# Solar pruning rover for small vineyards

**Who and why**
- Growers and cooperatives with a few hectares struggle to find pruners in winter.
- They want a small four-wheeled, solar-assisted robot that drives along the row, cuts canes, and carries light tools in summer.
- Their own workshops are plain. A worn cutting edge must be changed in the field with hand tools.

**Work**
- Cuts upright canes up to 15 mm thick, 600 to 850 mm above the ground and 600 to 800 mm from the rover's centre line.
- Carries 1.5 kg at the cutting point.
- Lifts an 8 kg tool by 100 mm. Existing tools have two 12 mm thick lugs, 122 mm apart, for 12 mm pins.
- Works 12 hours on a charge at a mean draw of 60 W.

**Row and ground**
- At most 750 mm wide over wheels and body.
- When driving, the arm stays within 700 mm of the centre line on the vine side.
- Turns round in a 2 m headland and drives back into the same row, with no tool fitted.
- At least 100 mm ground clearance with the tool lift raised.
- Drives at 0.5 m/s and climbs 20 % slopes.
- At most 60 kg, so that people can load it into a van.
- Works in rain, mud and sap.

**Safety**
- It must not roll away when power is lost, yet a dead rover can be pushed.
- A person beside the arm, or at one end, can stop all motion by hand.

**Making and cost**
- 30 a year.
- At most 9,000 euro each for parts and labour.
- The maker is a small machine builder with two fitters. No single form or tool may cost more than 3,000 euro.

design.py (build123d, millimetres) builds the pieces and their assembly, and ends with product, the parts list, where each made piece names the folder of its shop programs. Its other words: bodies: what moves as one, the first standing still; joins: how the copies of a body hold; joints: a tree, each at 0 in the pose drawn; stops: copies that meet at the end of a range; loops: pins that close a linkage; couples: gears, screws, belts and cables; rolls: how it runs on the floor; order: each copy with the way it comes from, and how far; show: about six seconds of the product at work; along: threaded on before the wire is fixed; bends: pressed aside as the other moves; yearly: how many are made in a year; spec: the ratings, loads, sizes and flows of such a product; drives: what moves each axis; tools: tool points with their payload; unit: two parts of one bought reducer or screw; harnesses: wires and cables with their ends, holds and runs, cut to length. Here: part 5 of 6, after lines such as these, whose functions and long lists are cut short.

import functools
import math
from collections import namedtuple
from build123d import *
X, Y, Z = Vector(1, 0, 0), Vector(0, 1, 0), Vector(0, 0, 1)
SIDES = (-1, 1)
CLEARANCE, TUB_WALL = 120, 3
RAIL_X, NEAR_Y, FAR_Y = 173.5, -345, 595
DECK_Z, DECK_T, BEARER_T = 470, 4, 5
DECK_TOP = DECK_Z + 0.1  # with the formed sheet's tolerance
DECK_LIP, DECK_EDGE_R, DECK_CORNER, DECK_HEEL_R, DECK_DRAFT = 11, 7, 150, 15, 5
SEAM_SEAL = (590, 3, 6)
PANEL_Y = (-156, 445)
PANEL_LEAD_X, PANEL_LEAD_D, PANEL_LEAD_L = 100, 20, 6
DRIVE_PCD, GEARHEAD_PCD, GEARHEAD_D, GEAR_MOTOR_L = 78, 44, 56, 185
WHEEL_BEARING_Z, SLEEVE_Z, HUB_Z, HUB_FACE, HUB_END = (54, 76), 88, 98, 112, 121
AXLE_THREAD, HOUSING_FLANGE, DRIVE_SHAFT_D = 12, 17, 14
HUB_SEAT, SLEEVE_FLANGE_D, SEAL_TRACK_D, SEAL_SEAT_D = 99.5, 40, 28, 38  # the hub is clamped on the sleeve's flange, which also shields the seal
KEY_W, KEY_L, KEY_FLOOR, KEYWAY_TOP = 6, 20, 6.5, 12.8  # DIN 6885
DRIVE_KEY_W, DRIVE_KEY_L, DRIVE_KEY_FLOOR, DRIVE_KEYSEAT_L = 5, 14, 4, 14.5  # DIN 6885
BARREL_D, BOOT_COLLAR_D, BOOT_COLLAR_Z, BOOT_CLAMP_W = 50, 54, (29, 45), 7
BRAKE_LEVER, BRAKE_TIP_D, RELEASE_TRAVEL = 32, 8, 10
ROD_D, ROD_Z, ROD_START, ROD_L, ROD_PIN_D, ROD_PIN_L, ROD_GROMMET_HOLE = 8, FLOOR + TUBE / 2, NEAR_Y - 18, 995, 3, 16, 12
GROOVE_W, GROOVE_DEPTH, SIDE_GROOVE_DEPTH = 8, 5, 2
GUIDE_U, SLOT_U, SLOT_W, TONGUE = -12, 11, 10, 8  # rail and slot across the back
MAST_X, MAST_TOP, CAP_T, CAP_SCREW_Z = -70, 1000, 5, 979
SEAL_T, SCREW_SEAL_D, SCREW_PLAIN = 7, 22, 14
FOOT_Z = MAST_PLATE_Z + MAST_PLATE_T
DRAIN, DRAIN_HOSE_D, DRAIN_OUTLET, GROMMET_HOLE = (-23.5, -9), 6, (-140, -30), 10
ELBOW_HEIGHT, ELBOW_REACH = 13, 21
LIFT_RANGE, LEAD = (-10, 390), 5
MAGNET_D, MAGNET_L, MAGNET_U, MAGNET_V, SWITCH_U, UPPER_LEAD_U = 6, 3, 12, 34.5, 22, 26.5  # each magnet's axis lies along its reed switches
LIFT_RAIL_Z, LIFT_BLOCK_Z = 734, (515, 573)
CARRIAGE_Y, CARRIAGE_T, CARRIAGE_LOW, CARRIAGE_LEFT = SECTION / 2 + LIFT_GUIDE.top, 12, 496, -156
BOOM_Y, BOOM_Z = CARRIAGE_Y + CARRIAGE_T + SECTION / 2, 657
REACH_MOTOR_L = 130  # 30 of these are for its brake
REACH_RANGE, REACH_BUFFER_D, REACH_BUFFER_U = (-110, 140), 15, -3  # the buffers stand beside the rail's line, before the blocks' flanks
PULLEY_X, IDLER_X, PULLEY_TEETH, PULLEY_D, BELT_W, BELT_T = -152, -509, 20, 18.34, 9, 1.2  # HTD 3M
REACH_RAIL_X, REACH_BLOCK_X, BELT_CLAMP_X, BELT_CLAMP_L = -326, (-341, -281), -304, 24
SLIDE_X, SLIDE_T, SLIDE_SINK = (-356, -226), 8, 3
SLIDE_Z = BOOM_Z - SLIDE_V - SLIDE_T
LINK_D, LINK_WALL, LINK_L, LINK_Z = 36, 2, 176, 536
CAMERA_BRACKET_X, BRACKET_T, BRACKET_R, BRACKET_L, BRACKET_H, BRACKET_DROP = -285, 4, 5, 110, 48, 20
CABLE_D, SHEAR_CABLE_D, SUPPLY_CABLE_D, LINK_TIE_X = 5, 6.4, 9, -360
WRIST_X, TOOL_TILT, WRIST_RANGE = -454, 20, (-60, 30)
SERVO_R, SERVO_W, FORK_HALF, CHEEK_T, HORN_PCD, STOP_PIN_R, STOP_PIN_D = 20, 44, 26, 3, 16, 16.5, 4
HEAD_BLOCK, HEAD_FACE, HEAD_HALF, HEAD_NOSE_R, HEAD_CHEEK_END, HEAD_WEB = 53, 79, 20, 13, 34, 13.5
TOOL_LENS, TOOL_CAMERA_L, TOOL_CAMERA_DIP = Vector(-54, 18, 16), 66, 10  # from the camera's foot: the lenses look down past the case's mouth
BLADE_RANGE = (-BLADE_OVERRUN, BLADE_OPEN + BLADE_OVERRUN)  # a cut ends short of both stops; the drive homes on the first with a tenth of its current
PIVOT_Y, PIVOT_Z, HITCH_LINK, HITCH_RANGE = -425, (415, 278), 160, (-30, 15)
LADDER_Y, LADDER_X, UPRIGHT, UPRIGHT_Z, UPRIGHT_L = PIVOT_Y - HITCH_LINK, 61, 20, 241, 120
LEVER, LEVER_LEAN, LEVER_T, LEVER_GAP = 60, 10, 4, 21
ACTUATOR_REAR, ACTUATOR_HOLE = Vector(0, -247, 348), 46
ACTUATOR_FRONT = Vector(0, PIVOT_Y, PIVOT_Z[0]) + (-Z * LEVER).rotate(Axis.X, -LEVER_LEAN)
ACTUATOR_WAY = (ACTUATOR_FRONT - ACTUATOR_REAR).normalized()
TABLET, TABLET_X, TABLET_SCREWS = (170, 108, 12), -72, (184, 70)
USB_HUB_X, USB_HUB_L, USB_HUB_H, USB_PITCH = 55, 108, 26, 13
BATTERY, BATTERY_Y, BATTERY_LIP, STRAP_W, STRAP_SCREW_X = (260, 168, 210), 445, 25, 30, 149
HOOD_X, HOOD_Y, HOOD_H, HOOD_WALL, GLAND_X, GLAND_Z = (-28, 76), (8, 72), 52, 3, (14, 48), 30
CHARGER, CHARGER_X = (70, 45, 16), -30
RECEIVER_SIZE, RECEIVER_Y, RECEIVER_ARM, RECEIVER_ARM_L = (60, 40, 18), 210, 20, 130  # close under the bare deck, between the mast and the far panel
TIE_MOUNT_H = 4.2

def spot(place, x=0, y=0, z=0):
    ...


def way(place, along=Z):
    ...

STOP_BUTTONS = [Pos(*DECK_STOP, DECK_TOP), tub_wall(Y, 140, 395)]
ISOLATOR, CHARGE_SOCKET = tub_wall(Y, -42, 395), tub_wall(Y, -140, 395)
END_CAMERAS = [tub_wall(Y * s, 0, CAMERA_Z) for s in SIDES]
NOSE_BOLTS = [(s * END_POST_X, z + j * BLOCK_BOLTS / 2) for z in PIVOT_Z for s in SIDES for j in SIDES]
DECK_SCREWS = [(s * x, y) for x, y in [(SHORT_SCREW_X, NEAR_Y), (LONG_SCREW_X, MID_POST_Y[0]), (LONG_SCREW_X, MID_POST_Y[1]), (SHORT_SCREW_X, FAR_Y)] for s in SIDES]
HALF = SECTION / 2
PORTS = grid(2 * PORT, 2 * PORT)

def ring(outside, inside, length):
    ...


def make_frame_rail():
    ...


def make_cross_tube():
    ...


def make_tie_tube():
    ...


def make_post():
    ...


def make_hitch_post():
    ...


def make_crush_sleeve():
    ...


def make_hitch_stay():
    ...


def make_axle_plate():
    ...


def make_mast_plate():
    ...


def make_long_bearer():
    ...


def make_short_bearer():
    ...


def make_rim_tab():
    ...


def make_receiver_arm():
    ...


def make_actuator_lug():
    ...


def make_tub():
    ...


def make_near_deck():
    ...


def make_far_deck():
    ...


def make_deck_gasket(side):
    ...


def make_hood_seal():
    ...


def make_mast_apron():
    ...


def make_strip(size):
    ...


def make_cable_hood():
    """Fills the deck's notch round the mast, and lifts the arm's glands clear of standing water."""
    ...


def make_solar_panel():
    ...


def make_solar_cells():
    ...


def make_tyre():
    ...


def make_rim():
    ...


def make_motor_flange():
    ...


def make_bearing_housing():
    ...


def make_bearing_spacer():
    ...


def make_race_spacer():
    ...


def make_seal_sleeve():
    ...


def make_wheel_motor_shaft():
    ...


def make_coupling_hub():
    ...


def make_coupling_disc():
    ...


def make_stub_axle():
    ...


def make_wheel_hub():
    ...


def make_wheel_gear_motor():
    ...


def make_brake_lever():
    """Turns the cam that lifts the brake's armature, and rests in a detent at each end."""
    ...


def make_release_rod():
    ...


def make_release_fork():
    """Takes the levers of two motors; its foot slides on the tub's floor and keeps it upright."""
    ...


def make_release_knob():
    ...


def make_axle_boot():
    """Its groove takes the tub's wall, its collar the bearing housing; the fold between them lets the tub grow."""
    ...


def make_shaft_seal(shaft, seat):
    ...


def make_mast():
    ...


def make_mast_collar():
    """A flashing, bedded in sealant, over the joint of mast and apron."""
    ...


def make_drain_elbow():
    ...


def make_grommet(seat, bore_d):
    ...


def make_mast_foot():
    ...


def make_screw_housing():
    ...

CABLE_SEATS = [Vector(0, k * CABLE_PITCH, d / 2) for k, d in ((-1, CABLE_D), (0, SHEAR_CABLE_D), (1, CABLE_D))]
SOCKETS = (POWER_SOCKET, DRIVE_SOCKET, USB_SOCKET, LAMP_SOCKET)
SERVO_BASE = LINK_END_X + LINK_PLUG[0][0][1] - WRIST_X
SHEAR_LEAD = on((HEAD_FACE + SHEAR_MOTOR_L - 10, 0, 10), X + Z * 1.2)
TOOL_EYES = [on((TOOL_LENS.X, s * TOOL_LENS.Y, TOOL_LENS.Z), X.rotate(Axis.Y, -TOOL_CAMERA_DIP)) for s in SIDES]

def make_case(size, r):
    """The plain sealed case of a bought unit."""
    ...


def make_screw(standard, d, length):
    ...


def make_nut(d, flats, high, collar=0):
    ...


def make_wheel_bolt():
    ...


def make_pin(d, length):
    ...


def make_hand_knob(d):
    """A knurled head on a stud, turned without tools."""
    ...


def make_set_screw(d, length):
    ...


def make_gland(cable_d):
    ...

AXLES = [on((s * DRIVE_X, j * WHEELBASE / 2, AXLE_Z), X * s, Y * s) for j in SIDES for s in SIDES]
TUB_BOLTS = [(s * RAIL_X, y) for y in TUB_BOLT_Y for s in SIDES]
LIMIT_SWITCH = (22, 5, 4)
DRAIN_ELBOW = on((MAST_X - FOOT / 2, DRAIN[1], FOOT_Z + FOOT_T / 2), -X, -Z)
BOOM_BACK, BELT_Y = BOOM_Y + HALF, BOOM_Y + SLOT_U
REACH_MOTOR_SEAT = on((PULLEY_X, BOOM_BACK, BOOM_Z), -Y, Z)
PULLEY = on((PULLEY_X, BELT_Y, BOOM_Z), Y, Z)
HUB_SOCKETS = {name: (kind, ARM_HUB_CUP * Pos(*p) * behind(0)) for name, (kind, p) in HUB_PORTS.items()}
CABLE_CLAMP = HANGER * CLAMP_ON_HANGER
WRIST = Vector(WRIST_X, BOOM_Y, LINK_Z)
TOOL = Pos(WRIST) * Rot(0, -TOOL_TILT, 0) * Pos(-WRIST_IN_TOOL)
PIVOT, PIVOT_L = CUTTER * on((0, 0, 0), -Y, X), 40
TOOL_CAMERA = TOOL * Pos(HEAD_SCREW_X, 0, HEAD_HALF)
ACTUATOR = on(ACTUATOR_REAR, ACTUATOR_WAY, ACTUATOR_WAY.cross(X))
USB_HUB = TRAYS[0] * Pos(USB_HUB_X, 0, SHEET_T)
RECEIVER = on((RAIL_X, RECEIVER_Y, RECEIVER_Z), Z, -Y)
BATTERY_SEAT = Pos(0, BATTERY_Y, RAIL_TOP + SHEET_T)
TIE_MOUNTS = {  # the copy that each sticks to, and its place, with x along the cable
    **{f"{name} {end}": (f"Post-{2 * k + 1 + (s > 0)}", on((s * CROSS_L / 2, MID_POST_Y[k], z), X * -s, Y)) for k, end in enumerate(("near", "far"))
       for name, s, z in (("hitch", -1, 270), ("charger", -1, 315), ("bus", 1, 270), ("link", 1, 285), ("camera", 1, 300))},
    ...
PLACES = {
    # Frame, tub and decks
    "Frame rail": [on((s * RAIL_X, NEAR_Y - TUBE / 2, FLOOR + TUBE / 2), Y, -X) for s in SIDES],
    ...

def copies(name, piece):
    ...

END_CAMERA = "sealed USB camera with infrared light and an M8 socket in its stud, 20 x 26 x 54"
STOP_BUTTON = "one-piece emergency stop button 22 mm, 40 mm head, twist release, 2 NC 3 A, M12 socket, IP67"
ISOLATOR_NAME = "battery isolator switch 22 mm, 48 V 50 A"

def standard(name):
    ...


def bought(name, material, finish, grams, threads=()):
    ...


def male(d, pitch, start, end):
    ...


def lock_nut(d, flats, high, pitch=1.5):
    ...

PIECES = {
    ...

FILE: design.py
    "Battery pad": bought("self-adhesive EPDM foam strip 25 x 4, 0.2 m", "foam", "black rubber", 3),
    "Strap nut": standard("CLINCH M6"),
    "Strap knob": bought("knurled knob 20 with M6 x 12 stud, nylon patch", "PA6", "black plastic", 7, male(6, 1, 0, -12)),
    "Tie mount": bought("self-adhesive cable tie mount 12.7 x 12.7, one saddle", "PA6", "black plastic", 0.4),
    "End camera": bought(END_CAMERA, "aluminium", "white paint", 45, male(12, 1.5, 0, -11)),
    "End camera lens": bought(END_CAMERA, "glass", "black plastic", 1),
    "End camera nut": lock_nut(12, 15, 2.8),
    "Emergency stop body": bought(STOP_BUTTON, "PA6", "yellow plastic", 30, male(22, 1, 0, -14)),
    "Emergency stop head": bought(STOP_BUTTON, "PA6", "red plastic", 14),
    "Isolator": bought(ISOLATOR_NAME, "PA6", "black plastic", 50, male(22, 1, 0, -14)),
    "Isolator knob": bought(ISOLATOR_NAME, "PA6", "red plastic", 8),
    "Charging socket": bought("capped charging socket, 22 mm, 2 poles, 10 A, IP67", "PA6", "black plastic", 25, male(22, 1, 0, -14)),
    "Panel nut": lock_nut(22, 26, 2.5, 1),
}


# ---------------------------------------------------------------- bodies, joins and joints
def every(*names):
    return [f"{name}-{k + 1}" for name in names for k in range(len(PLACES[name]))]


def share(k, parts, *names):
    """The k-th of so many equal shares of the copies of each piece."""
    return [c for name in names for c in every(name)[k * len(PLACES[name]) // parts:(k + 1) * len(PLACES[name]) // parts]]


def joined(name, to, how):
    """Joins the copies of a piece to those of another, in equal shares."""
    return [[c, host, how] for k, host in enumerate(every(to)) for c in share(k, len(PLACES[to]), name)]


def hinge(name, on_body, at, axis, limits=None):
    return {"name": name, "type": "hinge", "on": on_body, "moves": name, "at": at, "axis": axis, **({"range": limits} if limits else {})}


def slide(name, on_body, moves, at, axis, limits):
    return {"name": name, "type": "slide", "on": on_body, "moves": moves, "at": at, "axis": axis, "range": limits}


def stroke(lift):
    """How far the actuator runs out when the hitch links rise by this angle."""
    pin = Vector(0, PIVOT_Y, PIVOT_Z[0]) + (-Z * LEVER).rotate(Axis.X, -LEVER_LEAN - lift)
    return round((pin - ACTUATOR_REAR).length - (ACTUATOR_FRONT - ACTUATOR_REAR).length, 1)


WHEELS = ["near left wheel", "near right wheel", "far left wheel", "far right wheel"]
BRAKE_LEVERS = [wheel.replace("wheel", "brake lever") for wheel in WHEELS]
BODIES = {
    "chassis": [],
    **{wheel: share(k, 4, "Wheel motor shaft", "Wheel coupling", "Coupling disc", "Coupling key", "Coupling set screw, thread lock", "Stub axle", "Wheel bearing inner",
                    "Seal sleeve", "Hub key", "Wheel hub", "Hub washer", "Hub nut", "Tyre", "Rim", "Wheel bolt, thread lock") for k, wheel in enumerate(WHEELS)},
    "brake release": every("Release rod", "Release fork", "Release fork screw", "Rod stop pin", "Release knob"),
    **{lever: [copy] for lever, copy in zip(BRAKE_LEVERS, every("Brake lever"))},
    "lift screw": every("Ball screw", "Fixed bearing inner", "Bearing collar", "Bearing lock nut, thread lock", "Lift coupling", "Lift set screw, thread lock",
                        "Lift motor shaft", "Top bearing inner"),
    "carriage": every("Carriage plate", "Ball nut", "Nut bracket", "Ball nut screw", "Lift block", "Lift magnet", "Lift block screw", "Tongue screw", "Boom", "Nut plate",
                      "Boom bolt", "Boom cap", "Boom cap screw", "Reach motor", "Reach motor screw, thread lock", "Idler axle", "Idler block", "Tension screw", "Reach belt",
                      "Reach rail", "Reach rail screw", "Reach buffer", "Reach limit switch", "Boom brush", "Arm hub", "Arm hub screw", "Camera bracket", "Bracket screw",
                      "Boom stereo camera", "Work lamp", "Bracket nut", "Tension lock screw", "Boom cover", "Boom cover screw", "Slot plug", "Arm hub base", "Arm hub gasket",
                      "Arm hub corner screw", "Arm board", *[kind.name for kind in SOCKETS], "Power socket nut", "Small socket nut"),
    "reach pulley": every("Drive pulley", "Reach motor shaft", "Pulley set screw, thread lock"),
    "reach idler": every("Idler pulley"),
    "slide": every("Slide plate", "Reach block", "Reach block screw", "Belt clamp", "Belt clamp screw", "Belt plate", "Belt plate screw", "Reach magnet", "Link hanger",
                   "Hanger screw, thread lock", "Hanger dowel", "Link clamp screw", "Link clocking screw", "Cable clamp", "Cable clamp screw", "Lower link", "Link end cap",
                   "Link plug", "Plug screw", "Servo screw", "Wrist servo"),
    "wrist": every("Wrist output", "Fork cheek", "Horn screw, thread lock", "Tool clamp", "Tool clamp screw", "Tool clamp nut", "Near shell", "Far shell", "Shell screw",
                   "Shear motor", "Shear head", "Shear motor screw, thread lock", "Hook", "Hook screw, thread lock", "Pivot screw", "Thrust bearing", "Pivot washer",
                   "Pivot nut", "Pinion bearing", "Blade stop pin", "Tool stereo camera", "Tool camera screw", "Thrust seal", "Thrust cup", "Pivot cover", "Pivot cover screw"),
    "blade": every("Blade", "Bevel sector", "Blade pin", "Pivot bush"),
    "shear pinion": every("Bevel pinion", "Shear motor shaft"),
    "upper links": share(0, 2, "Hitch shaft", "Hitch link", "Link bush") + every("Hitch lever") + share(1, 2, "Actuator pin", "Actuator pin clip"),
    "lower links": share(1, 2, "Hitch shaft", "Hitch link", "Link bush"),
    "ladder": every("Ladder upright", "Ladder rung", "Ladder crossbar", "Top stud", "Prong", "Stud nut", "Top clevis", "Tool clevis", "Clevis pin", "Link pin", "Hitch pin clip"),
    "actuator": every("Hitch actuator"),
    "actuator rod": every("Actuator rod"),
}
JOINS = [
    # MIG fillet welds
    *[[c, rail, "weld"] for c in every("Cross tube")[:2] for rail in every("Frame rail")],
    *[[f"Post-{k + 1}", other, "weld"] for k in range(4) for other in (f"Frame rail-{k % 2 + 1}", f"Cross tube-{k // 2 + 3}", f"Long bearer-{k // 2 + 1}")],
    *[[post, f"{other}-{k + 1}", "weld"] for k, posts in enumerate((every("Hitch post"), every("Post")[4:])) for post in posts for other in ("Cross tube", "Short bearer")],
    *[[f"Axle plate-{k + 1}", other, "weld"] for k in range(4) for other in (f"Frame rail-{k % 2 + 1}", f"Tie tube-{k // 2 + 1}")],
    *[[c, f"{tube}-{1 + (p[0] > 0)}", "weld"] for k, (tube, bolts) in enumerate((("Frame rail", TUB_BOLTS), ("Hitch post", NOSE_BOLTS)))
      for c, p in zip(share(k, 2, "Crush sleeve"), bolts)],
    *joined("Hitch stay", "Hitch post", "weld"), *[[c, "Cross tube-3", "weld"] for c in every("Hitch stay")],
    *[["Mast plate-1", c, "weld"] for c in every("Cross tube")[2:]],
    *[[c, "Cross tube-3", "weld"] for c in every("Actuator lug")],
    *[[c, bearer, "weld"] for k, bearer in enumerate(every("Long bearer", "Short bearer")) for c in share(k, 4, "Rim tab")], ["Receiver arm-1", "Post-4", "weld"],
    *joined("Hitch link", "Hitch shaft", "weld"), *[[c, "Hitch shaft-1", "weld"] for c in every("Hitch lever")],
    *[[c, upright, "weld"] for c in every("Ladder rung", "Ladder crossbar") for upright in every("Ladder upright")],
    # Pressed. Dowels, bushes, seals and clinch parts are sold oversize, and are drawn at the size of their holes
    *joined("Wheel bearing inner", "Stub axle", "press"), *joined("Housing dowel", "Mast foot", "press"), *joined("Hanger dowel", "Slide plate", "press"),
    *joined("Shaft seal", "Bearing housing", "press"), *joined("Axle boot", "Bearing housing", "press"), *joined("Rod stop pin", "Release rod", "press"), *joined("Foot dowel", "Mast plate", "press"),
    *joined("Fixed bearing inner", "Ball screw", "press"), *joined("Fixed bearing outer", "Screw housing", "press"),
    *joined("Top bearing inner", "Ball screw", "press"), *joined("Screw seal", "Mast foot", "press"),
    *joined("Top bearing outer", "Mast cap", "press"),  # this ring is a sliding fit, held along the axis by its own balls
    *joined("Spacer seal", "Nose spacer", "press"), *joined("Actuator seal", "Tub", "press"), *joined("Hood screw seal", "Cable hood", "press"),
    *[[c, deck, "press"] for k, deck in enumerate(every("Near deck", "Far deck")) for c in share(k, 2, "Deck screw seal")],
    *joined("Bevel pinion", "Shear motor shaft", "press"), *joined("Blade pin", "Bevel sector", "press"),
    *joined("Pivot bush", "Bevel sector", "press"), *joined("Blade stop pin", "Shear head", "press"), *joined("Pinion bearing", "Shear head", "press"),
    *joined("Shaft bush", "Pivot block", "press"), *joined("Link bush", "Hitch link", "press"), *joined("Link end cap", "Lower link", "press"),
    *joined("Tray nut", "Computer tray", "press"), *joined("Strap nut", "Battery tray", "press"),
    *[[c, "Computer tray-1" if k < 4 else "Power tray-1", "press"] for k, c in enumerate(every("Standoff"))],
    # Soldered
    *[join for kind in SOCKETS for join in joined(kind.name, "Arm board", "solder")],
    # Clamped
    ["Link hanger-1", "Lower link-1", "clamp"], *joined("Boot clamp", "Axle boot", "crimp"),
    # Elastic adhesive, foam tape and self-adhesive strips
    *[[c, deck, "glue"] for k, deck in enumerate(every("Near deck", "Far deck")) for c in share(k, 2, "Solar panel", "Solar charger")],
    *joined("Near gasket", "Near deck", "glue"), *joined("Far gasket", "Far deck", "glue"),
    *joined("Lift limit switch", "Mast", "glue"), *joined("Reach limit switch", "Boom", "glue"), *joined("Mast brush", "Mast", "glue"), *joined("Boom brush", "Boom", "glue"),
    *joined("Lift magnet", "Nut bracket", "glue"), *joined("Reach magnet", "Belt clamp", "glue"), *joined("Satellite receiver", "Receiver arm", "glue"),
    *joined("Battery pad", "Battery strap", "glue"), *[[c, host, "glue"] for c, (host, place) in zip(every("Tie mount"), TIE_MOUNTS.values())],
    *joined("Seam seal", "Near deck", "glue"), *joined("Hood seal", "Cable hood", "glue"), *joined("Mast apron", "Cable hood", "glue"), *joined("Groove plug", "Mast", "glue"),
    *joined("Mast collar", "Mast", "glue"), *joined("Slot plug", "Boom", "glue"),
    *joined("Solar cells", "Solar panel", "glue"),  # they come laminated into the panel
]
JOINTS = [
    *[hinge(wheel, "chassis", spot(axle, z=sum(WHEEL_BEARING_Z) / 2), X) for wheel, axle in zip(WHEELS, AXLES)],
    {**slide("brake release", "chassis", "brake release", (0, FAR_Y, ROD_Z), Y, (0, RELEASE_TRAVEL)), "holds_by": ["Brake lever-1", "Wheel gear motor-1"]},
    *[hinge(lever, "chassis", spot(axle, z=-GEAR_MOTOR_L), X) for lever, axle in zip(BRAKE_LEVERS, AXLES)],
    slide("lift", "chassis", "carriage", (MAST_X + GUIDE_U, CARRIAGE_Y, sum(LIFT_BLOCK_Z) / 2), Z, LIFT_RANGE),
    hinge("lift screw", "chassis", (MAST_X, 0, FOOT_Z), Z),
    slide("reach", "carriage", "slide", (sum(REACH_BLOCK_X) / 2, BOOM_Y + GUIDE_U, SLIDE_Z + SLIDE_T), -X, REACH_RANGE),
    hinge("reach pulley", "carriage", PULLEY.position, Y),
    hinge("reach idler", "carriage", (IDLER_X, BELT_Y, BOOM_Z), Y),
    hinge("wrist", "slide", WRIST, Y, WRIST_RANGE),
    hinge("blade", "wrist", PIVOT.position, way(PIVOT), BLADE_RANGE),
    hinge("shear pinion", "wrist", spot(TOOL, HEAD_FACE), way(TOOL, X)),
    hinge("upper links", "chassis", (0, PIVOT_Y, PIVOT_Z[0]), -X, HITCH_RANGE),
    # These three have no range of their own: the two loops lead them
    hinge("lower links", "chassis", (0, PIVOT_Y, PIVOT_Z[1]), -X),
    hinge("ladder", "upper links", (0, LADDER_Y, PIVOT_Z[0]), X),
    hinge("actuator", "chassis", ACTUATOR_REAR, X),
    slide("hitch", "actuator", "actuator rod", ACTUATOR_FRONT, ACTUATOR_WAY, [stroke(a) for a in HITCH_RANGE]),
]


# ---------------------------------------------------------------- order of assembly
def put(names, along=None, travel=60):
    names = [names] if isinstance(names, str) else names
    return {"put": [c for n in names for c in (every(n) if n in PLACES else [n])], **({"from": along, "travel": travel} if along else {})}


def led(names, *path):
    """A step whose way in has several moves, given from the place outward."""
    return {**put(names), "path": list(path)}


def fit(*names, along=Z, travel=50):
    """Steps for pieces that go on along an axis of their own; those of a kind that come the same way share a step."""
    steps = {}
    for copy in put(names)["put"]:
        name, _, k = copy.rpartition("-")
        steps.setdefault((name, *(round(v, 5) for v in way(PLACES[name][int(k) - 1], along))), []).append(copy)
    return [put(together, key[1:], travel) for key, together in steps.items()]


def group(name, steps, along=None, travel=60, path=None):
    return [{"group": name, "steps": steps}, led("@" + name, *path) if path else put("@" + name, along, travel)]


def wheel_drive(k):
    out = way(AXLES[k])

    def own(*names):
        return share(k, 4, *names)

    def bearing(j):
        return put(share(2 * k + j, 8, "Wheel bearing inner", "Wheel bearing outer"), out * SIDES[j], 90)

    def coupling_hub(j):
        key, hub, screw = share(2 * k + j, 8, "Coupling key", "Wheel coupling", "Coupling set screw, thread lock")
        return [*fit(key, travel=18), *fit(hub, along=-Z), *fit(screw)]

    # The outer rings slide into the housing, and are shut in between its lip and the two spacers
    axle = [put(own("Stub axle")), bearing(0), put(own("Race spacer"), out, 90), bearing(1), *coupling_hub(1)]
    housing = [put(own("Bearing housing")), *group(f"axle {k + 1}", axle, -out, 160), put(own("Bearing spacer"), -out), put(own("Shaft seal"), out, 80),
               put(own("Seal sleeve"), out, 80), *fit(*own("Hub key"))]
    cartridge = [put(own("Wheel gear motor", "Wheel motor shaft", "Brake lever")), *fit(*own("Motor flange", "Gearhead screw, thread lock")), *coupling_hub(0), *fit(*own("Coupling disc")),
                 *group(f"housing {k + 1}", housing, out)]
    return [*group(f"drive {k + 1}", cartridge, out, 300), *fit(*own("Drive bolt", "Axle boot", "Boot clamp", "Wheel hub", "Hub washer", "Hub nut"), travel=70),
            put(own("Tyre", "Rim"), out, 150), *fit(*own("Wheel bolt, thread lock"))]

def hitch_links(k):
    steps = [put(f"Hitch shaft-{k + 1}"), *[put(f"Hitch lever-{j + 1}", X * s, 100) for j, s in enumerate(SIDES) if k == 0],
             *[put(f"Hitch link-{2 * k + j + 1}", X * s) for j, s in enumerate(SIDES)], *fit(*share(k, 2, "Link bush"))]
    for j, s in enumerate(SIDES):
        n = 2 * k + j + 1
        steps += group(f"pivot block {n}", [put(f"Pivot block-{n}"), *fit(f"Shaft bush-{n}")], X * s)
    return group(f"hitch links {k + 1}", steps, -Y, 100)


def deck(k, side, path):
    steps = [put(f"{side} deck"), put(share(k, 2, "Solar panel", "Solar cells"), Z), put(f"Solar charger-{k + 1}", -Z), put(f"{side} gasket", -Z)]
    if side == "Near":
        steps.append(put("Seam seal", Y))
    else:
        steps += [put(share(0, 2, "Emergency stop body", "Emergency stop head"), Z), *fit("Panel nut-1")]
    return group(f"{side.lower()} deck", steps, path=path)


# The rover shakes: every screw without a lock nut is set with medium thread lock, or has a nylon patch where it passes through a plastic or is turned by hand.
TOOL_BACK = way(TOOL, X)
LOW_TIE_MOUNTS = [c for c, (host, place) in zip(every("Tie mount"), TIE_MOUNTS.values()) if host in every("Tie tube")]
HIGH_TIE_MOUNTS = [c for c in every("Tie mount") if c not in LOW_TIE_MOUNTS]
FRAME_STEPS = [put("Frame rail-1"), put(every("Cross tube")[:2], X), put("Frame rail-2", X), put(["Post", "Hitch post"], Z), put(every("Cross tube")[2:], Z, 150),
               *fit("Crush sleeve", travel=28), put("Hitch stay", Z, 130), *fit("Axle plate"), put("Tie tube", Z), put("Actuator lug-1", -Y), put("Actuator lug-2", -Y), put("Mast plate", Z), put(["Long bearer", "Short bearer"], Z),
               put("Rim tab", -Z), put("Receiver arm", Y)]
LADDER_STEPS = [put("Ladder upright-1"), put(["Ladder rung", "Ladder crossbar"], X), put("Ladder upright-2", X), *fit("Top stud", "Prong"),
                *fit(*every("Stud nut")[:4], travel=80), *fit(*every("Stud nut")[4:], "Top clevis", "Tool clevis")]
MAST_STEPS = [
    put("Screw housing"), put(["Fixed bearing inner", "Fixed bearing outer"], Z), *group("foot", [put("Mast foot"), put("Housing dowel", -Z), *fit("Screw seal", "Drain elbow")], Z),
    *fit("Housing screw", "Buffer post", *share(0, 2, "Lift buffer")),
    put("Mast", Z, 160), *[led(c, -Z * 30, Vector(p) * 2) for c, p in zip(every("Mast screw, thread lock"), PORTS)],
    *group("ball screw", [put(["Ball screw", "Ball nut"]), put("Nut bracket", Z, 500), *fit("Ball nut screw", "Lift magnet"), put(["Top bearing inner", "Top bearing outer"], Z)], Z, 700),
    put("Bearing collar", -Z, 80), *fit("Bearing lock nut, thread lock", travel=80),
    *group("lift drive", [put(["Lift motor", "Lift motor shaft"]), *fit("Lift coupling", "Lift set screw, thread lock-1")], -Z), *fit("Lift motor screw", "Lift set screw, thread lock-2"),
    *group("cap", [put("Mast cap"), *fit(*share(1, 2, "Lift buffer"))], Z), *fit("Mast cap screw", "Spigot washer", "Spigot screw"), put("Mast brush", Y), put("Groove plug", -Y),
    put("Lift rail", Y), *fit("Lift rail screw"), put("Lift block", Z, 560), *fit("Lift limit switch")]
SHEAR_STEPS = [
    put("Shear head"), *fit("Blade stop pin", along=-Z), *group("pinion", [put("Bevel pinion"), *[put(c, TOOL_BACK) for c in every("Pinion bearing")]], TOOL_BACK),
    put(["Shear motor", "Shear motor shaft"], TOOL_BACK), *fit("Shear motor screw, thread lock", travel=100),
    *fit("Hook", "Hook screw, thread lock", "Pivot screw"), put("Far shell", Y), put("Near shell", -Y), *fit("Shell screw", "Tool stereo camera", "Tool camera screw"),
    put("Tool clamp-1", -Y), put("Tool clamp-2", Y)]
# The blade goes on last, and is changed in the field by these steps alone
BLADE_STEPS = [*fit("Blade"), *group("sector", [put("Bevel sector"), *fit("Blade pin", "Pivot bush", along=-Z)], way(PIVOT)),
               *fit("Thrust bearing", "Thrust seal", "Thrust cup", "Pivot washer", "Pivot nut"), put("Pivot cover", way(PIVOT)), *fit("Pivot cover screw")]
SLIDE_STEPS = [put("Slide plate"), put("Hanger dowel", -Z), put("Link hanger", -Z), *fit("Hanger screw, thread lock")]
LINK_STEPS = [
    put(["Wrist servo", "Wrist output"]), *fit("Link plug", "Servo screw", "Lower link", "Plug screw"), put("Fork cheek-1", -Y), put("Fork cheek-2", Y), *fit("Horn screw, thread lock"),
    *group("shears", SHEAR_STEPS, -TOOL_BACK, 80), *fit("Tool clamp screw", "Tool clamp nut", travel=70), *BLADE_STEPS]
# The belt is laid round its idler on the bench. With the idler slid in, its slack end is held open through the window while the drive pulley enters.
BELT_STEPS = [put("Idler block"), *fit("Idler pulley", "Idler axle"), put("Reach belt", Y), put("Belt clamp", -Z), put("Belt plate", Y), *fit("Belt plate screw", "Reach magnet", travel=11)]
ARM_HUB_STEPS = [put("Arm board"), *fit(*[kind.name for kind in SOCKETS]), put("Arm hub", Y), *fit("Power socket nut", "Small socket nut")]
BOOM_STEPS = [
    put("Boom"), put("Reach rail", -Z), *fit("Reach rail screw"), put("Reach block", -X, 300), *fit("Reach buffer"),
    put("Nut plate", X, 130), put("Carriage plate", -Y), *fit("Boom bolt"), *group("belt", BELT_STEPS, -X, 420),
    *group("reach drive", [put(["Reach motor", "Reach motor shaft"]), put("Drive pulley", -Y), *fit("Pulley set screw, thread lock")], Y), *fit("Reach motor screw, thread lock"),
    *fit("Boom cap", "Boom cap screw", "Tension screw", "Tension lock screw", "Boom cover", "Boom cover screw", "Reach limit switch"), put("Slot plug", -Z), put("Boom brush", -Z),
    *group("slide", SLIDE_STEPS, -Z), *fit("Reach block screw", "Belt clamp screw"), *group("link", LINK_STEPS, -X, 120),
    *fit("Link clocking screw", "Link clamp screw", "Link end cap", "Arm hub base", "Arm hub screw", "Arm hub gasket"), *group("arm hub", ARM_HUB_STEPS, Y),
    *fit("Arm hub corner screw", "Camera bracket", "Bracket screw", "Boom stereo camera", "Work lamp", "Bracket nut")]
ORDER = [
    *FRAME_STEPS, *fit("Foot dowel", "Rubber mount", "Mount screw", *HIGH_TIE_MOUNTS), put(LOW_TIE_MOUNTS, Z, 260),
    *group("computer tray", [put("Computer tray"), put(every("Standoff")[:4], -Z),
                             *fit("Tray nut", "Drive board-1", *every("Board screw")[:4], "Tablet", "Tablet clamp", "Camera hub", "Computer screw")], path=[Z * 15, X * 420]),
    *group("power tray", [put("Power tray"), put(every("Standoff")[4:], -Z), *fit("Control board", *every("Drive board")[1:], *every("Board screw")[4:])], path=[Z * 15, X * 420]),
    *fit("Tray screw"), *group("battery tray", [put("Battery tray"), *fit("Strap nut")], Z, 350),
    put("Tub", -Z, 380), *fit("Tub washer", "Tub bolt", "Tub nut", "Rim washer", "Rim screw"), put("Drain grommet", -Z),
    *fit("Rod grommet", along=-Z), led("Release fork", Z * 45, X * 45, Y * 25, Z * 320), *group("release rod", [put("Release rod"), *fit("Release knob")], Y, 1020), *fit("Release fork screw", "Rod stop pin"),
    {**led(["Hitch actuator", "Actuator rod"], ACTUATOR_WAY.rotate(Axis.X, -17) * -115, X * 45, Y * 30, Z * 250), "turn": {"at": spot(ACTUATOR, z=140), "axis": X, "angle": -17}},
    *fit("Actuator seal", travel=70), *[put(share(k, 2, "End camera", "End camera lens"), way(p)) for k, p in enumerate(END_CAMERAS)], *fit("End camera nut", travel=12),
    put("Actuator pin-1", -X, 40), *fit("Actuator pin clip-1", along=-X, travel=15),
    put("Nose spacer", -Y), led("Spacer screw", Y * 45, X * -25, Z * 250), *fit("Spacer seal"),
    *[step for k in range(4) for step in wheel_drive(k)],
    put("Nose plate", -Y), *hitch_links(1), *hitch_links(0), *fit("Pivot block screw"), put("Actuator pin-2", -X, 40), *fit("Actuator pin clip-2", along=-X, travel=15),
    *group("ladder", LADDER_STEPS, -Y), *fit("Clevis pin", "Link pin", along=-Z), *fit("Hitch pin clip", along=-X, travel=20),
    *group("mast", MAST_STEPS, Z, 350), *fit("Foot bolt"), put("Satellite receiver", Z),
    *group("hood", [put("Cable hood"), put("Hood seal", Y, 150), *fit("Cable gland", "Supply gland", "Gland nut", travel=15)], path=[Y * 26, Z * 600]),
    *fit("Hood screw seal", "Hood screw"), led("Mast apron", Z * 1, Y * 120), put("Mast collar", -Y, 80),
    *group("boom", BOOM_STEPS, Y, 30), *fit("Lift block screw", "Tongue screw"),
    put(share(1, 2, "Emergency stop body", "Emergency stop head"), way(STOP_BUTTONS[1])), put(["Isolator", "Isolator knob"], way(ISOLATOR)), *fit("Charging socket"),
    *[led(c, way(p) * 70, Z * 220) for c, p in zip(every("Panel nut")[1:], PLACES["Panel nut"][1:])],
    put("Battery", Z, 350), *group("strap", [put("Battery strap"), put("Battery pad", -Z)], Z, 350), *fit("Strap knob", "Cable clamp", "Cable clamp screw"),
    *deck(0, "Near", [Z * 30, -Y * 450]), *deck(1, "Far", [Z * 31, Y * 750]),
    *[step for k in range(len(DECK_SCREWS)) for step in fit(*share(k, len(DECK_SCREWS), "Deck screw seal", "Deck washer"), every("Deck screw", "Deck knob")[k], travel=20)],
]


# ---------------------------------------------------------------- wiring
# Rails, all from the 25.6 V battery through the control board's 30 A fuse; the drive, stop and logic rails lie behind the isolator:
#   drive rail, precharged, behind two relays in series that either stop button drops: J2 far wheels, J3 near wheels, J5 arm (15 A each), J4 lift and hitch (7.5 A)
#   stop line, 2 A, through both buttons and a core of each drive board's cable: the first relay's coil, the brake coils of the wheels and the lift, and the bridges' gate supply
#   logic rail, 3 A: the other relay coils, the 3.3 V converter, and the camera hub, whose 5 V USB ports feed the tablet, the end cameras and the satellite receiver
#   charging rail, 29.2 V, 7.5 A: the two solar chargers and the charging socket, on the battery's side of the isolator
# Drive boards 1 and 2: for each wheel an H-bridge and a brake output on its motor cable, and a filtered input on its screened encoder cable.
#   Without the stop line the brakes close. The controller tries them at each start, and does not drive while the release knob is out.
# Drive board 3: the same for the lift, its two limit switches, and the hitch actuator with its potentiometer.
# Reach, wrist and shears carry their own drives and encoders, and reach a brake that closes when its supply drops. The arm board gives them CAN and fused power (3, 2 and 8 A) and ends the bus;
#   behind a 1.5 A fuse it switches the lamps, and makes 5 V for the arm's two cameras and their USB hub.
WIRED_AFTER = every("Strap knob")[-1]  # the battery is plugged in last


def socket(board, ref):
    return {"board": board, "ref": ref, "keyed": "a sleeve printed with the socket's number"}


def plug(copy, by, at, out, **more):
    return {"on": copy, "by": by, "at": at, "out": out, **more}


def stud_end(name, k, by, depth, **more):
    """The back of a unit that stands in a panel."""
    place = PLACES[name][k]
    return plug(f"{name}-{k + 1}", by, spot(place, z=-depth), -way(place), row=way(place, X), **more)


def tie(copy, at, along):
    return {"tie": copy, "at": at, "along": along}


def tape(copy, at, along):
    return {"by": "tape", "on": copy, "at": at, "along": along}


def tied(name, d):
    """The tie on one of the mounts, round a cable of this diameter."""
    host, place = TIE_MOUNTS[name]
    return tie(f"Tie mount-{list(TIE_MOUNTS).index(name) + 1}", spot(place, z=TIE_MOUNT_H + d / 2 + 0.2), way(place, X))


def gland(name):
    return {"by": f"{name}-1", "at": spot(PLACES[name][0], z=20), "along": Y}


def hub_port(name, **more):
    kind, place = HUB_SOCKETS[name]
    k = [port for port, (own, _) in HUB_SOCKETS.items() if own == kind].index(name)
    return plug(f"{kind.name}-{k + 1}", kind.plug, spot(place, z=kind.high), way(place), keyed="numbered sleeves; like sockets have like pins", **more)


def usb_port(k, by="USB-A"):
    return plug("Camera hub-1", by, spot(USB_HUB, 0, k * USB_PITCH, USB_HUB_H), Z, row=X)


def cores(*rows):
    """Rows of net, pin at both ends, colour and amps."""
    return [[net, str(pin), str(pin), colour, amps] for net, pin, colour, amps in rows]


def motor_cable(c, amps, brake=True):
    """Each of the motor's poles is shared between two contacts."""
    rows = [(c + net, pin, colour, amps / 2) for net, pins, colour in (("_OUT1", (1, 5), "red"), ("_OUT2", (4, 8), "black")) for pin in pins]
    rows += [("STOP1_OK", 2, "orange 0.25 mm2", 0.25), (c + "_COIL", 3, "violet 0.25 mm2", 0.25)] * brake
    return {"kind": f"{len(rows)}x0.75 motor cable", "d": MOTOR_CABLE_D, "cores": cores(*rows)}


def sensor_cable(c, channels=2):
    rows = [("+3V3", 1, "brown", 0.05), ("GND", 4, "white", 0.05), ("GND", 5, "grey", 0.01), (c + "_IN1", 2, "green", 0.01), (c + "_IN2", 3, "yellow", 0.01)][:3 + channels]
    return {"kind": f"{len(rows)}x0.14 screened cable, twisted pairs", "d": SENSOR_CABLE_D, "cores": cores(*rows)}  # the grey core is the screen's drain


def bus_cable(plus, amps):
    rows = [(net, pin, colour, amps / 2) for net, pins, colour in ((plus, (1, 5), "red"), ("GND", (2, 6), "black")) for pin in pins]
    rows += [("CANH", 3, "white 0.34 mm2", 0.05), ("CANL", 4, "blue 0.34 mm2", 0.05), ("STOP1_OK", 8, "orange 0.34 mm2", 0.55)]
    return {"kind": "7x1.0 robot cable, twisted pairs", "d": BUS_CABLE_D, "cores": cores(*rows)}


def arm_cable(plus, mm2, d, amps, power=""):
    rows = [(plus, 1, "red" + power, amps), ("GND", 2, "black" + power, amps), ("CANH", 3, "white", 0.05), ("CANL", 4, "blue", 0.05)]
    return {"kind": f"4x{mm2} robot cable, twisted pairs", "d": d, "cores": cores(*rows)}


def pair(plus, mm2, d, amps, minus="GND"):
    return {"kind": f"2x{mm2} cable", "d": d, "cores": cores((plus, 1, "red", amps), (minus, 2, "black", amps))}


def stop_cable(*nets):
    return {"kind": "4x0.25 cable", "d": 4.4, "cores": cores(*zip(nets, range(1, 5), ("brown", "white", "blue", "black"), (1.4, 1.4, 0.1, 0.1)))}


def usb(d=4):
    return {"kind": "black flexible USB cable", "d": d, "amps": 1}


def cable(name, kind, first, *route, after=WIRED_AFTER):
    """One cable as a harness: its first end, then free lengths, points and holds in turn, and its second end."""
    *route, last = route
    holds = {f"h{k}": stop for k, stop in enumerate(route) if isinstance(stop, dict)}
    run = ["a", *[f"h{k}" if isinstance(stop, dict) else stop for k, stop in enumerate(route)], "b"]
    return {"name": name, "after": after, "ends": {"a": first, "b": last}, "holds": holds, "runs": [run], "cables": [{**kind, "from": "a", "to": "b"}]}


def wheel_lead(k, from_end):
    out = Vector(0, -0.8 * SIDES[k // 2], 0.6)
    return plug(f"Wheel gear motor-{k + 1}", "lead", spot(AXLES[k], z=from_end - GEAR_MOTOR_L) + out * 27, out)


def switch_lead(name, k, end):
    place = PLACES[name][k]
    return plug(f"{name}-{k + 1}", "lead", spot(place, end * LIMIT_SWITCH[0] / 2, 0, LIMIT_SWITCH[2] / 2), way(place, X * end))


def limit_port(z):
    return plug("Reach motor-1", "M5 2", spot(REACH_MOTOR_SEAT, z=-z) - X * 19, -X, keyed="numbered sleeves")


def charger_end(k, side, by):
    return plug(f"Solar charger-{k + 1}", by, (CHARGER_X + side * CHARGER[0] / 2, PANEL_Y[k], DECK_Z - DECK_T - CHARGER[2] / 2), X * side, row=Y)


CONTROL, (NEAR_DRIVE, FAR_DRIVE, LIFT_DRIVE) = "Control board-1", every("Drive board")
LEAD_D, SENSOR_CABLE_D, MOTOR_CABLE_D, BUS_CABLE_D = 2.8, 4.4, 7, 8
MOTOR_LEAD, ENCODER_LEAD = 24, 10
TOOL_PLUG_EXIT = X.rotate(Axis.Y, 30)  # the three plugs of the tool are angled
MAST_LEAD_Y, BOOM_LEAD_Y = HALF + LEAD_D / 2 + 0.1, BOOM_BACK + LEAD_D / 2 + 0.1
LOW_X, HIGH_X = MAST_X + SWITCH_U, MAST_X + UPPER_LEAD_U
MOST_AMPS = 27  # in a skid turn at peak torque; the rover stands still while it prunes
HARNESSES = [
    {"name": "Battery", "after": WIRED_AFTER,
     "ends": {"board": socket(CONTROL, "J1"), "battery": plug("Battery-1", "XT60", spot(BATTERY_SEAT, -60, -BATTERY[1] / 2, 180), -Y, row=X)},
     "runs": [["board", 215, (-60, 255, 305), "battery"]],
     "wires": [["VBAT", "battery.2", "board.2", "AWG12 silicone red", MOST_AMPS], ["GND", "battery.1", "board.1", "AWG12 silicone black", MOST_AMPS]]},
    {"name": "Isolator", "after": WIRED_AFTER,
     "ends": {"board": socket(CONTROL, "J13"), "isolator": stud_end("Isolator", 0, "screw", 32, pitch=9)},
     "holds": {"tie": tied("isolator", 9.2)},
     "runs": [["board", 140, (-60, 245, 250), "tie", 435, (-88, 335, 290), (-88, 350, 385), (-80, 500, 390), "isolator"]],
     "wires": [["VFUSED", "board.1", "isolator.1", "AWG12 silicone red", MOST_AMPS], ["VSYS", "board.2", "isolator.2", "AWG12 silicone orange", MOST_AMPS]]},
    # Charging
    *[cable(f"{side} panel", pair("PV+", 0.5, 4.4, 2), plug(f"Solar panel-{k + 1}", "lead", (PANEL_LEAD_X, PANEL_Y[k], DECK_TOP - PANEL_LEAD_L), -Z), 115,
            (PANEL_LEAD_X - 28, PANEL_Y[k], 438), charger_end(k, 1, "screw"), after=f"Solar charger-{k + 1}") for k, side in enumerate(("Near", "Far"))],
    cable("Near charger", pair("VCHARGE", 0.75, 5, 1), socket(CONTROL, "J10"), 225, (-110, 150, 310), tied("charger far", 5), 167, tied("charger near", 5), 275,
          (-160, -170, 370), (-140, -156, 445), charger_end(0, -1, "XT30")),
    cable("Far charger", pair("VCHARGE", 0.75, 5, 1), socket(CONTROL, "J9"), 170, (-110, 235, 255), tied("far charger", 5), 350, (-165, 400, 320), (-145, 445, 440),
          charger_end(1, -1, "XT30")),
    cable("Charging socket", pair("VCHARGE", 0.75, 5, 5), socket(CONTROL, "J8"), 140, (-95, 245, 245), tied("socket", 5), 370, (-148, 360, 258), (-148, 520, 370),
          stud_end("Charging socket", 0, "solder", 32)),
    # Stop buttons
    cable("Deck stop button", stop_cable("VSTOP", "STOP1", "VAUX", "STOP2"), socket(CONTROL, "J6"), 215, (-75, 122, 240), (-132, 112, 275), tied("deck stop", 4.4), 260,
          (-135, 150, 395), (-115, 240, 350), stud_end("Emergency stop body", 0, "M12 4", 32)),
    cable("Far stop button", stop_cable("STOP1", "STOP1_OK", "STOP2", "STOP2_OK"), socket(CONTROL, "J7"), 315, (0, 180, 255), (110, 250, 265), tied("far stop", 4.4), 330,
          (152, 380, 270), (148, 500, 380), stud_end("Emergency stop body", 1, "M12 4", 32)),
    # Bus
    cable("Far wheel bus", bus_cable("BUS1>+24V", 12), socket(CONTROL, "J2"), 250, (85, 217, 285), socket(FAR_DRIVE, "J1")),
    cable("Near wheel bus", bus_cable("BUS2>+24V", 12), socket(CONTROL, "J3"), 195, (110, 165, 265), tied("bus far", BUS_CABLE_D), 167, tied("bus near", BUS_CABLE_D), 210,
          (150, -190, 260), socket(NEAR_DRIVE, "J1")),
    cable("Lift bus", bus_cable("BUS3>+24V", 6), socket(CONTROL, "J4"), 320, (30, 175, 275), (-70, 145, 275), socket(LIFT_DRIVE, "J1")),
    # Motors, encoders and limit switches
    cable("Near left motor", motor_cable("B", 6), socket(NEAR_DRIVE, "J3"), 300, (100, -175, 255), (50, -228, 262), wheel_lead(0, MOTOR_LEAD)),
    cable("Near right motor", motor_cable("A", 6), socket(NEAR_DRIVE, "J2"), 145, (70, -235, 235), wheel_lead(1, MOTOR_LEAD)),
    cable("Far left motor", motor_cable("B", 6), socket(FAR_DRIVE, "J3"), 305, (120, 185, 250), (20, 220, 240), wheel_lead(2, MOTOR_LEAD)),
    cable("Far right motor", motor_cable("A", 6), socket(FAR_DRIVE, "J2"), 180, (95, 243, 240), wheel_lead(3, MOTOR_LEAD)),
    cable("Near left encoder", sensor_cable("B"), socket(NEAR_DRIVE, "J7"), 320, (115, -170, 270), (50, -240, 275), wheel_lead(0, ENCODER_LEAD)),
    cable("Near right encoder", sensor_cable("A"), socket(NEAR_DRIVE, "J6"), 200, (105, -236, 245), (50, -245, 250), wheel_lead(1, ENCODER_LEAD)),
    cable("Far left encoder", sensor_cable("B"), socket(FAR_DRIVE, "J7"), 250, (95, 170, 232), (15, 235, 228), wheel_lead(2, ENCODER_LEAD)),
    cable("Far right encoder", sensor_cable("A"), socket(FAR_DRIVE, "J6"), 210, (100, 246, 252), (45, 248, 252), wheel_lead(3, ENCODER_LEAD)),
    cable("Lift motor", motor_cable("A", 3.3), socket(LIFT_DRIVE, "J2"), 215, (-145, 90, 240), (-140, 25, 212), plug("Lift motor-1", "lead", (MAST_X - 19, 0, 197), -X)),
    cable("Lift encoder", sensor_cable("A"), socket(LIFT_DRIVE, "J6"), 200, (-122, 95, 225), (-125, 30, 185), plug("Lift motor-1", "lead", (MAST_X - 19, 0, 178), -X)),
    {"name": "Hitch actuator", "after": WIRED_AFTER,
     "ends": {"bridge": socket(LIFT_DRIVE, "J3"), "input": socket(LIFT_DRIVE, "J7"),
              **{name: plug("Hitch actuator-1", "lead", spot(ACTUATOR, x, 22, 29), -X) for name, x in (("motor", -26), ("potentiometer", -12))}},
     "holds": {end: tied("hitch " + end, 10) for end in ("far", "near")},
     "runs": [["bridge", 195, (-152, 190, 262), "far", 167, "near", 300, (-130, -240, 275), "motor"], ["input", 205, (-135, 190, 258), "far"],
              ["near", 300, (-130, -240, 295), "potentiometer"]],
     "cables": [{**motor_cable("B", 2, brake=False), "from": "bridge", "to": "motor"}, {**sensor_cable("B", 1), "from": "input", "to": "potentiometer"}]},
    # The leads from the mast dip below their ties, so that water drips off short of the boards
    cable("Lower lift limit", pair("LOW", 0.14, LEAD_D, 0.01), socket(LIFT_DRIVE, "J4"), 390, (-60, 180, 300), (-15, 125, 290), (-3, 88, 250), tied("low limit", LEAD_D), 120, (-25, 52, 400),
          tape("Mast-1", (LOW_X, MAST_LEAD_Y, 440), Z), 103, switch_lead("Lift limit switch", 0, 1)),
    cable("Upper lift limit", pair("HIGH", 0.14, LEAD_D, 0.01), socket(LIFT_DRIVE, "J5"), 425, (-60, 195, 310), (0, 128, 295), (11, 88, 250), tied("high limit", LEAD_D), 135, (-15, 52, 402),
          tape("Mast-1", (HIGH_X, MAST_LEAD_Y, 450), Z), 140.5, tape("Mast-1", (HIGH_X, MAST_LEAD_Y, 590), Z), 140.5, tape("Mast-1", (HIGH_X, MAST_LEAD_Y, 730), Z), 140.5,
          tape("Mast-1", (HIGH_X, MAST_LEAD_Y, 870), Z), 73.2, switch_lead("Lift limit switch", 1, 1)),
    # Rain that passes the mast's brush is led out through the floor
    cable("Mast drain", {"kind": "PU hose", "d": DRAIN_HOSE_D}, plug("Drain elbow-1", "fitting", spot(DRAIN_ELBOW, ELBOW_REACH, 0, ELBOW_HEIGHT), -Z), 235,
          {"by": "Drain grommet-1", "at": (*DRAIN_OUTLET, CLEARANCE + TUB_WALL / 2), "along": Z}, 11.5, {"by": "open", "at": (*DRAIN_OUTLET, CLEARANCE - 10), "out": Z}),
    # Computer
    cable("Camera hub supply", {**pair("VAUX", 0.34, 4, 1.2), "cores": [["VAUX", "1", "1", "red", 1.2], ["GND", "3", "2", "black", 1.2]]}, socket(CONTROL, "J11"), 325,
          (-45, 100, 230), (30, 0, 185), plug("Camera hub-1", "barrel", spot(USB_HUB, 0, USB_HUB_L / 2, 17), Y)),
    cable("Tablet", usb(), usb_port(-1, "USB-C"), 290, (10, -160, 265), (-45, -65, 215), plug("Tablet-1", "USB-C", spot(PLACES["Tablet"][0], 0, TABLET[1] / 2, TABLET[2] / 2), Y, row=X)),
    cable("Control link", usb(), usb_port(1), 200, (100, -150, 285), tied("link near", 4), 167, tied("link far", 4), 220, (90, 150, 290), socket(CONTROL, "J12")),
    cable("Near camera", usb(), usb_port(-3), 145, tied("near camera", 4), 235, (10, -260, 430),
          stud_end("End camera", 0, "M8 4", 11)),
    cable("Far camera", usb(), usb_port(0), 220, (100, -162, 300), tied("camera near", 4), 167, tied("camera far", 4), 225, tied("far camera", 4), 495, (165, 400, 290),
          (130, 490, 410), (20, 535, 435), stud_end("End camera", 1, "M8 4", 11)),
    cable("Satellite receiver", usb(), usb_port(2), 180, tied("receiver", 4), 180, (102, -10, 388), tied("antenna", 4), 190, (105, 180, 420),
          plug("Satellite receiver-1", "lead", spot(RECEIVER, 0, -RECEIVER_SIZE[1] / 2, RECEIVER_SIZE[2] / 2), -X)),
    # Up to the carriage, in a loop behind the mast
    cable("Arm supply", arm_cable("BUS4", 1.5, SUPPLY_CABLE_D, 9.6, " 2.5 mm2"), {**socket(CONTROL, "J5"), "fitted_in_place": True}, 185, tied("arm supply", SUPPLY_CABLE_D), 220,
          (GLAND_X[1], 22, 465), gland("Supply gland"), 730, (45, 330, 520), (-20, 380, 600), hub_port("supply")),
    cable("Arm cameras", usb(CABLE_D), usb_port(3), 170, tied("arm cameras", CABLE_D), 240, (GLAND_X[0], 15, 450), (GLAND_X[0], 35, 488), gland("Cable gland"), 675,
          (10, 330, 510), (-65, 375, 580), hub_port("computer", fitted_in_place=True)),
    # On the boom
    cable("Reach motor", arm_cable("REACH", 0.34, CABLE_D, 1.7), hub_port("reach"), 190, (-125, 300, 657), plug("Reach motor-1", "lead", spot(REACH_MOTOR_SEAT, z=-REACH_MOTOR_L), Y)),
    cable("Boom camera", usb(), hub_port("boom camera", fitted_in_place=True), 135, (-90, 240, 622), (-120, 225, 624), tape("Reach motor-1", spot(REACH_MOTOR_SEAT, -21.3, 0, -80), X), 132,
          stud_end("Boom stereo camera", 0, "lead", 9)),
    cable("Inner lamp", pair("VAUX", 0.25, 3.6, 0.15, "LAMPS"), hub_port("inner lamp", fitted_in_place=True), 56, tape("Reach motor-1", spot(REACH_MOTOR_SEAT, 21.1, 0, -80), X), 150, stud_end("Work lamp", 0, "lead", 9)),
    cable("Outer lamp", pair("VAUX", 0.25, 3.6, 0.15, "LAMPS"), hub_port("outer lamp", fitted_in_place=True), 85, tape("Reach motor-1", spot(REACH_MOTOR_SEAT, 21.1, 0, -94), X), 145, stud_end("Work lamp", 1, "lead", 9)),
    cable("Inner reach limit", pair("IN", 0.14, LEAD_D, 0.01), limit_port(44), 135, (-215, 160, 645), (-185, 140, 630), (-165, 128, 624), switch_lead("Reach limit switch", 0, 1)),
    cable("Outer reach limit", pair("OUT", 0.14, LEAD_D, 0.01), limit_port(56), 175, (CAMERA_BRACKET_X, 140, 688), tape("Boom-1", (-340, BOOM_LEAD_Y, 670), X), 80,
          tape("Boom-1", (-405, BOOM_LEAD_Y, 633), X), 47, (-428, 126, 624), switch_lead("Reach limit switch", 1, 1)),
    # Out to the tool, in loops under the boom and over the wrist
    {"name": "Tool", "after": WIRED_AFTER,
     "ends": {**{f"hub{k}": hub_port(name, exit=TOOL_PLUG_EXIT) for k, name in enumerate(("wrist", "shears", "tool camera"))},
              "camera": plug("Tool stereo camera-1", "lead", spot(TOOL_CAMERA * TOOL_EYES[1], z=TOOL_CAMERA_L), way(TOOL_CAMERA * TOOL_EYES[1])),
              "shears": plug("Shear motor-1", "lead", spot(TOOL * SHEAR_LEAD, z=22), way(TOOL * SHEAR_LEAD)),
              "servo": plug("Wrist servo-1", "lead", WRIST + (SERVO_BASE - 2, 0, -SERVO_R), X - Z * 0.6)},
     "holds": {**{f"seat{k}": {"by": "Cable clamp-1", "at": spot(CABLE_CLAMP, *p), "along": way(CABLE_CLAMP, X), "after": "Cable clamp-1"} for k, p in enumerate(CABLE_SEATS[::-1])},
               "tie": tie("Lower link-1", (LINK_TIE_X, BOOM_Y + LINK_D / 2 + 5.9, LINK_Z), X)},
     "runs": [["hub0", 500, (45, 165, 595), (-10, 148, 540), (-150, 135, 536), "seat0", 115, "tie", 200, (-395, 130, 520), (-385, 135, 480), (-375, 105, 480), "servo"],
              ["hub1", 475, (38, 178, 588), (-15, 162, 538), (-150, 143, 538), "seat1", 122, "tie", 230, (-440, 122, 570), (-475, 105, 595), "shears"],
              ["hub2", 475, (25, 185, 578), (-15, 195, 538), (-130, 165, 540), "seat2", 126, "tie", 285, (-450, 140, 590), "camera"]],
     "cables": [{**arm_cable("WRIST", 0.34, CABLE_D, 1), "from": "hub0", "to": "servo"}, {**arm_cable("SHEARS", 0.75, SHEAR_CABLE_D, 6.3), "from": "hub1", "to": "shears"},
                {**usb(CABLE_D), "from": "hub2", "to": "camera"}]},
]

if __name__ == "__main__":
    assembly = Compound(children=[
        *copies("Frame rail", make_frame_rail()),  # Frame rail
        *copies("Cross tube", make_cross_tube()),  # Cross tube
        *copies("Tie tube", make_tie_tube()),  # Tie tube
        *copies("Post", make_post()),  # Post
        *copies("Hitch post", make_hitch_post()),  # Hitch post
        *copies("Crush sleeve", make_crush_sleeve()),  # Crush sleeve
        *copies("Hitch stay", make_hitch_stay()),  # Hitch stay
        *copies("Axle plate", make_axle_plate()),  # Axle plate
        *copies("Mast plate", make_mast_plate()),  # Mast plate
        *copies("Long bearer", make_long_bearer()),  # Long bearer
        *copies("Short bearer", make_short_bearer()),  # Short bearer
        *copies("Rim tab", make_rim_tab()),  # Rim tab
        *copies("Receiver arm", make_receiver_arm()),  # Receiver arm
        *copies("Actuator lug", make_actuator_lug()),  # Actuator lug
        *copies("Tub", make_tub()),  # Tub
        *copies("Tub washer", ring(24, 6.6, 2)),  # Tub washer
        *copies("Tub bolt", make_screw("ISO7380", 6, 40)),  # Tub bolt
        *copies("Tub nut", make_nut(6, 10, 5.2, 1.8)),  # Tub nut
        *copies("Rim washer", ring(16, 5.3, 2)),  # Rim washer
        *copies("Rim screw", make_screw("ISO7380", 5, 10)),  # Rim screw
        *copies("Near deck", make_near_deck()),  # Near deck
        *copies("Far deck", make_far_deck()),  # Far deck
        *copies("Near gasket", make_deck_gasket(-1)),  # Near gasket
        *copies("Far gasket", make_deck_gasket(1)),  # Far gasket
        *copies("Seam seal", make_strip(SEAM_SEAL)),  # Seam seal
        *copies("Deck screw seal", ring(8.4, 4.8, DECK_T)),  # Deck screw seal
        *copies("Deck washer", ring(15, 5.3, 1.2)),  # Deck washer
        *copies("Deck screw", make_screw("ISO7380", 5, 12)),  # Deck screw
        *copies("Deck knob", make_hand_knob(5)),  # Deck knob
        *copies("Solar panel", make_solar_panel()),  # Solar panel
        *copies("Solar cells", make_solar_cells()),  # Solar cells
        *copies("Solar charger", make_case(CHARGER, 4)),  # Solar charger
        *copies("Cable hood", make_cable_hood()),  # Cable hood
        *copies("Hood seal", make_hood_seal()),  # Hood seal
        *copies("Mast apron", make_mast_apron()),  # Mast apron
        *copies("Mast collar", make_mast_collar()),  # Mast collar
        *copies("Groove plug", make_strip((GROOVE_W, GROOVE_DEPTH - 1, DECK_LIP))),  # Groove plug
        *copies("Hood screw seal", ring(6.7, 4.8, DECK_T)),  # Hood screw seal
        *copies("Hood screw", make_screw("ISO7380", 5, 10)),  # Hood screw
        *copies("Cable gland", make_gland(CABLE_D)),  # Cable gland
        *copies("Supply gland", make_gland(SUPPLY_CABLE_D)),  # Supply gland
        *copies("Gland nut", make_nut(16, 19, 2.8)),  # Gland nut
        *copies("Wheel gear motor", make_wheel_gear_motor()),  # Wheel gear motor
        *copies("Wheel motor shaft", make_wheel_motor_shaft()),  # Wheel motor shaft
        *copies("Motor flange", make_motor_flange()),  # Motor flange
        *copies("Gearhead screw, thread lock", make_screw("ISO10642", 5, 16)),  # Gearhead screw, thread lock
        *copies("Wheel coupling", make_coupling_hub()),  # Wheel coupling
        *copies("Coupling disc", make_coupling_disc()),  # Coupling disc
        *copies("Coupling key", make_strip((DRIVE_KEY_L, DRIVE_KEY_W, DRIVE_KEY_W))),  # Coupling key
        *copies("Coupling set screw, thread lock", make_set_screw(4, 6)),  # Coupling set screw, thread lock
        *copies("Bearing housing", make_bearing_housing()),  # Bearing housing
        *copies("Bearing spacer", make_bearing_spacer()),  # Bearing spacer
        *copies("Race spacer", make_race_spacer()),  # Race spacer
        *copies("Stub axle", make_stub_axle()),  # Stub axle
        *copies("Wheel bearing inner", ring(27, 20, 12)),  # Wheel bearing inner
        *copies("Wheel bearing outer", ring(42, 27.6, 12)),  # Wheel bearing outer
        *copies("Shaft seal", make_shaft_seal(SEAL_TRACK_D, SEAL_SEAT_D)),  # Shaft seal
        *copies("Seal sleeve", make_seal_sleeve()),  # Seal sleeve
        *copies("Drive bolt", make_screw("ISO4762", 8, 25)),  # Drive bolt
        *copies("Axle boot", make_axle_boot()),  # Axle boot
        *copies("Boot clamp", ring(BOOT_COLLAR_D + 0.8, BOOT_COLLAR_D - 0.4, BOOT_CLAMP_W)),  # Boot clamp
        *copies("Hub key", make_strip((KEY_L, KEY_W, KEY_W))),  # Hub key
        *copies("Wheel hub", make_wheel_hub()),  # Wheel hub
        *copies("Hub washer", ring(30, 13, 6)),  # Hub washer
        *copies("Hub nut", make_nut(AXLE_THREAD, 18, 10.8, 3.6)),  # Hub nut
        *copies("Tyre", make_tyre()),  # Tyre
        *copies("Rim", make_rim()),  # Rim
        *copies("Wheel bolt, thread lock", make_wheel_bolt()),  # Wheel bolt, thread lock
        *copies("Brake lever", make_brake_lever()),  # Brake lever
        *copies("Release rod", make_release_rod()),  # Release rod
        *copies("Release fork", make_release_fork()),  # Release fork
        *copies("Release fork screw", make_screw("ISO4762", 3, 12)),  # Release fork screw
        *copies("Rod stop pin", make_pin(ROD_PIN_D, ROD_PIN_L)),  # Rod stop pin
        *copies("Rod grommet", make_grommet(ROD_GROMMET_HOLE, ROD_D)),  # Rod grommet
        *copies("Release knob", make_release_knob()),  # Release knob
        *copies("Mast", make_mast()),  # Mast
        *copies("Mast foot", make_mast_foot()),  # Mast foot
        *copies("Screw seal", make_shaft_seal(12, SCREW_SEAL_D)),  # Screw seal
        *copies("Foot dowel", make_pin(6, 16)),  # Foot dowel
        *copies("Foot bolt", make_screw("ISO4762", 8, 20)),  # Foot bolt
        *copies("Mast screw, thread lock", make_screw("ISO10642", 6, 25)),  # Mast screw, thread lock
        *copies("Screw housing", make_screw_housing()),  # Screw housing
        *copies("Housing screw", make_screw("ISO4762", 4, 20)),  # Housing screw
        *copies("Housing dowel", make_pin(4, 16)),  # Housing dowel
        *copies("Drain elbow", make_drain_elbow()),  # Drain elbow
        *copies("Drain grommet", make_grommet(GROMMET_HOLE, DRAIN_HOSE_D)),  # Drain grommet
        *copies("Fixed bearing inner", ring(15.1, 10, 16)),  # Fixed bearing inner
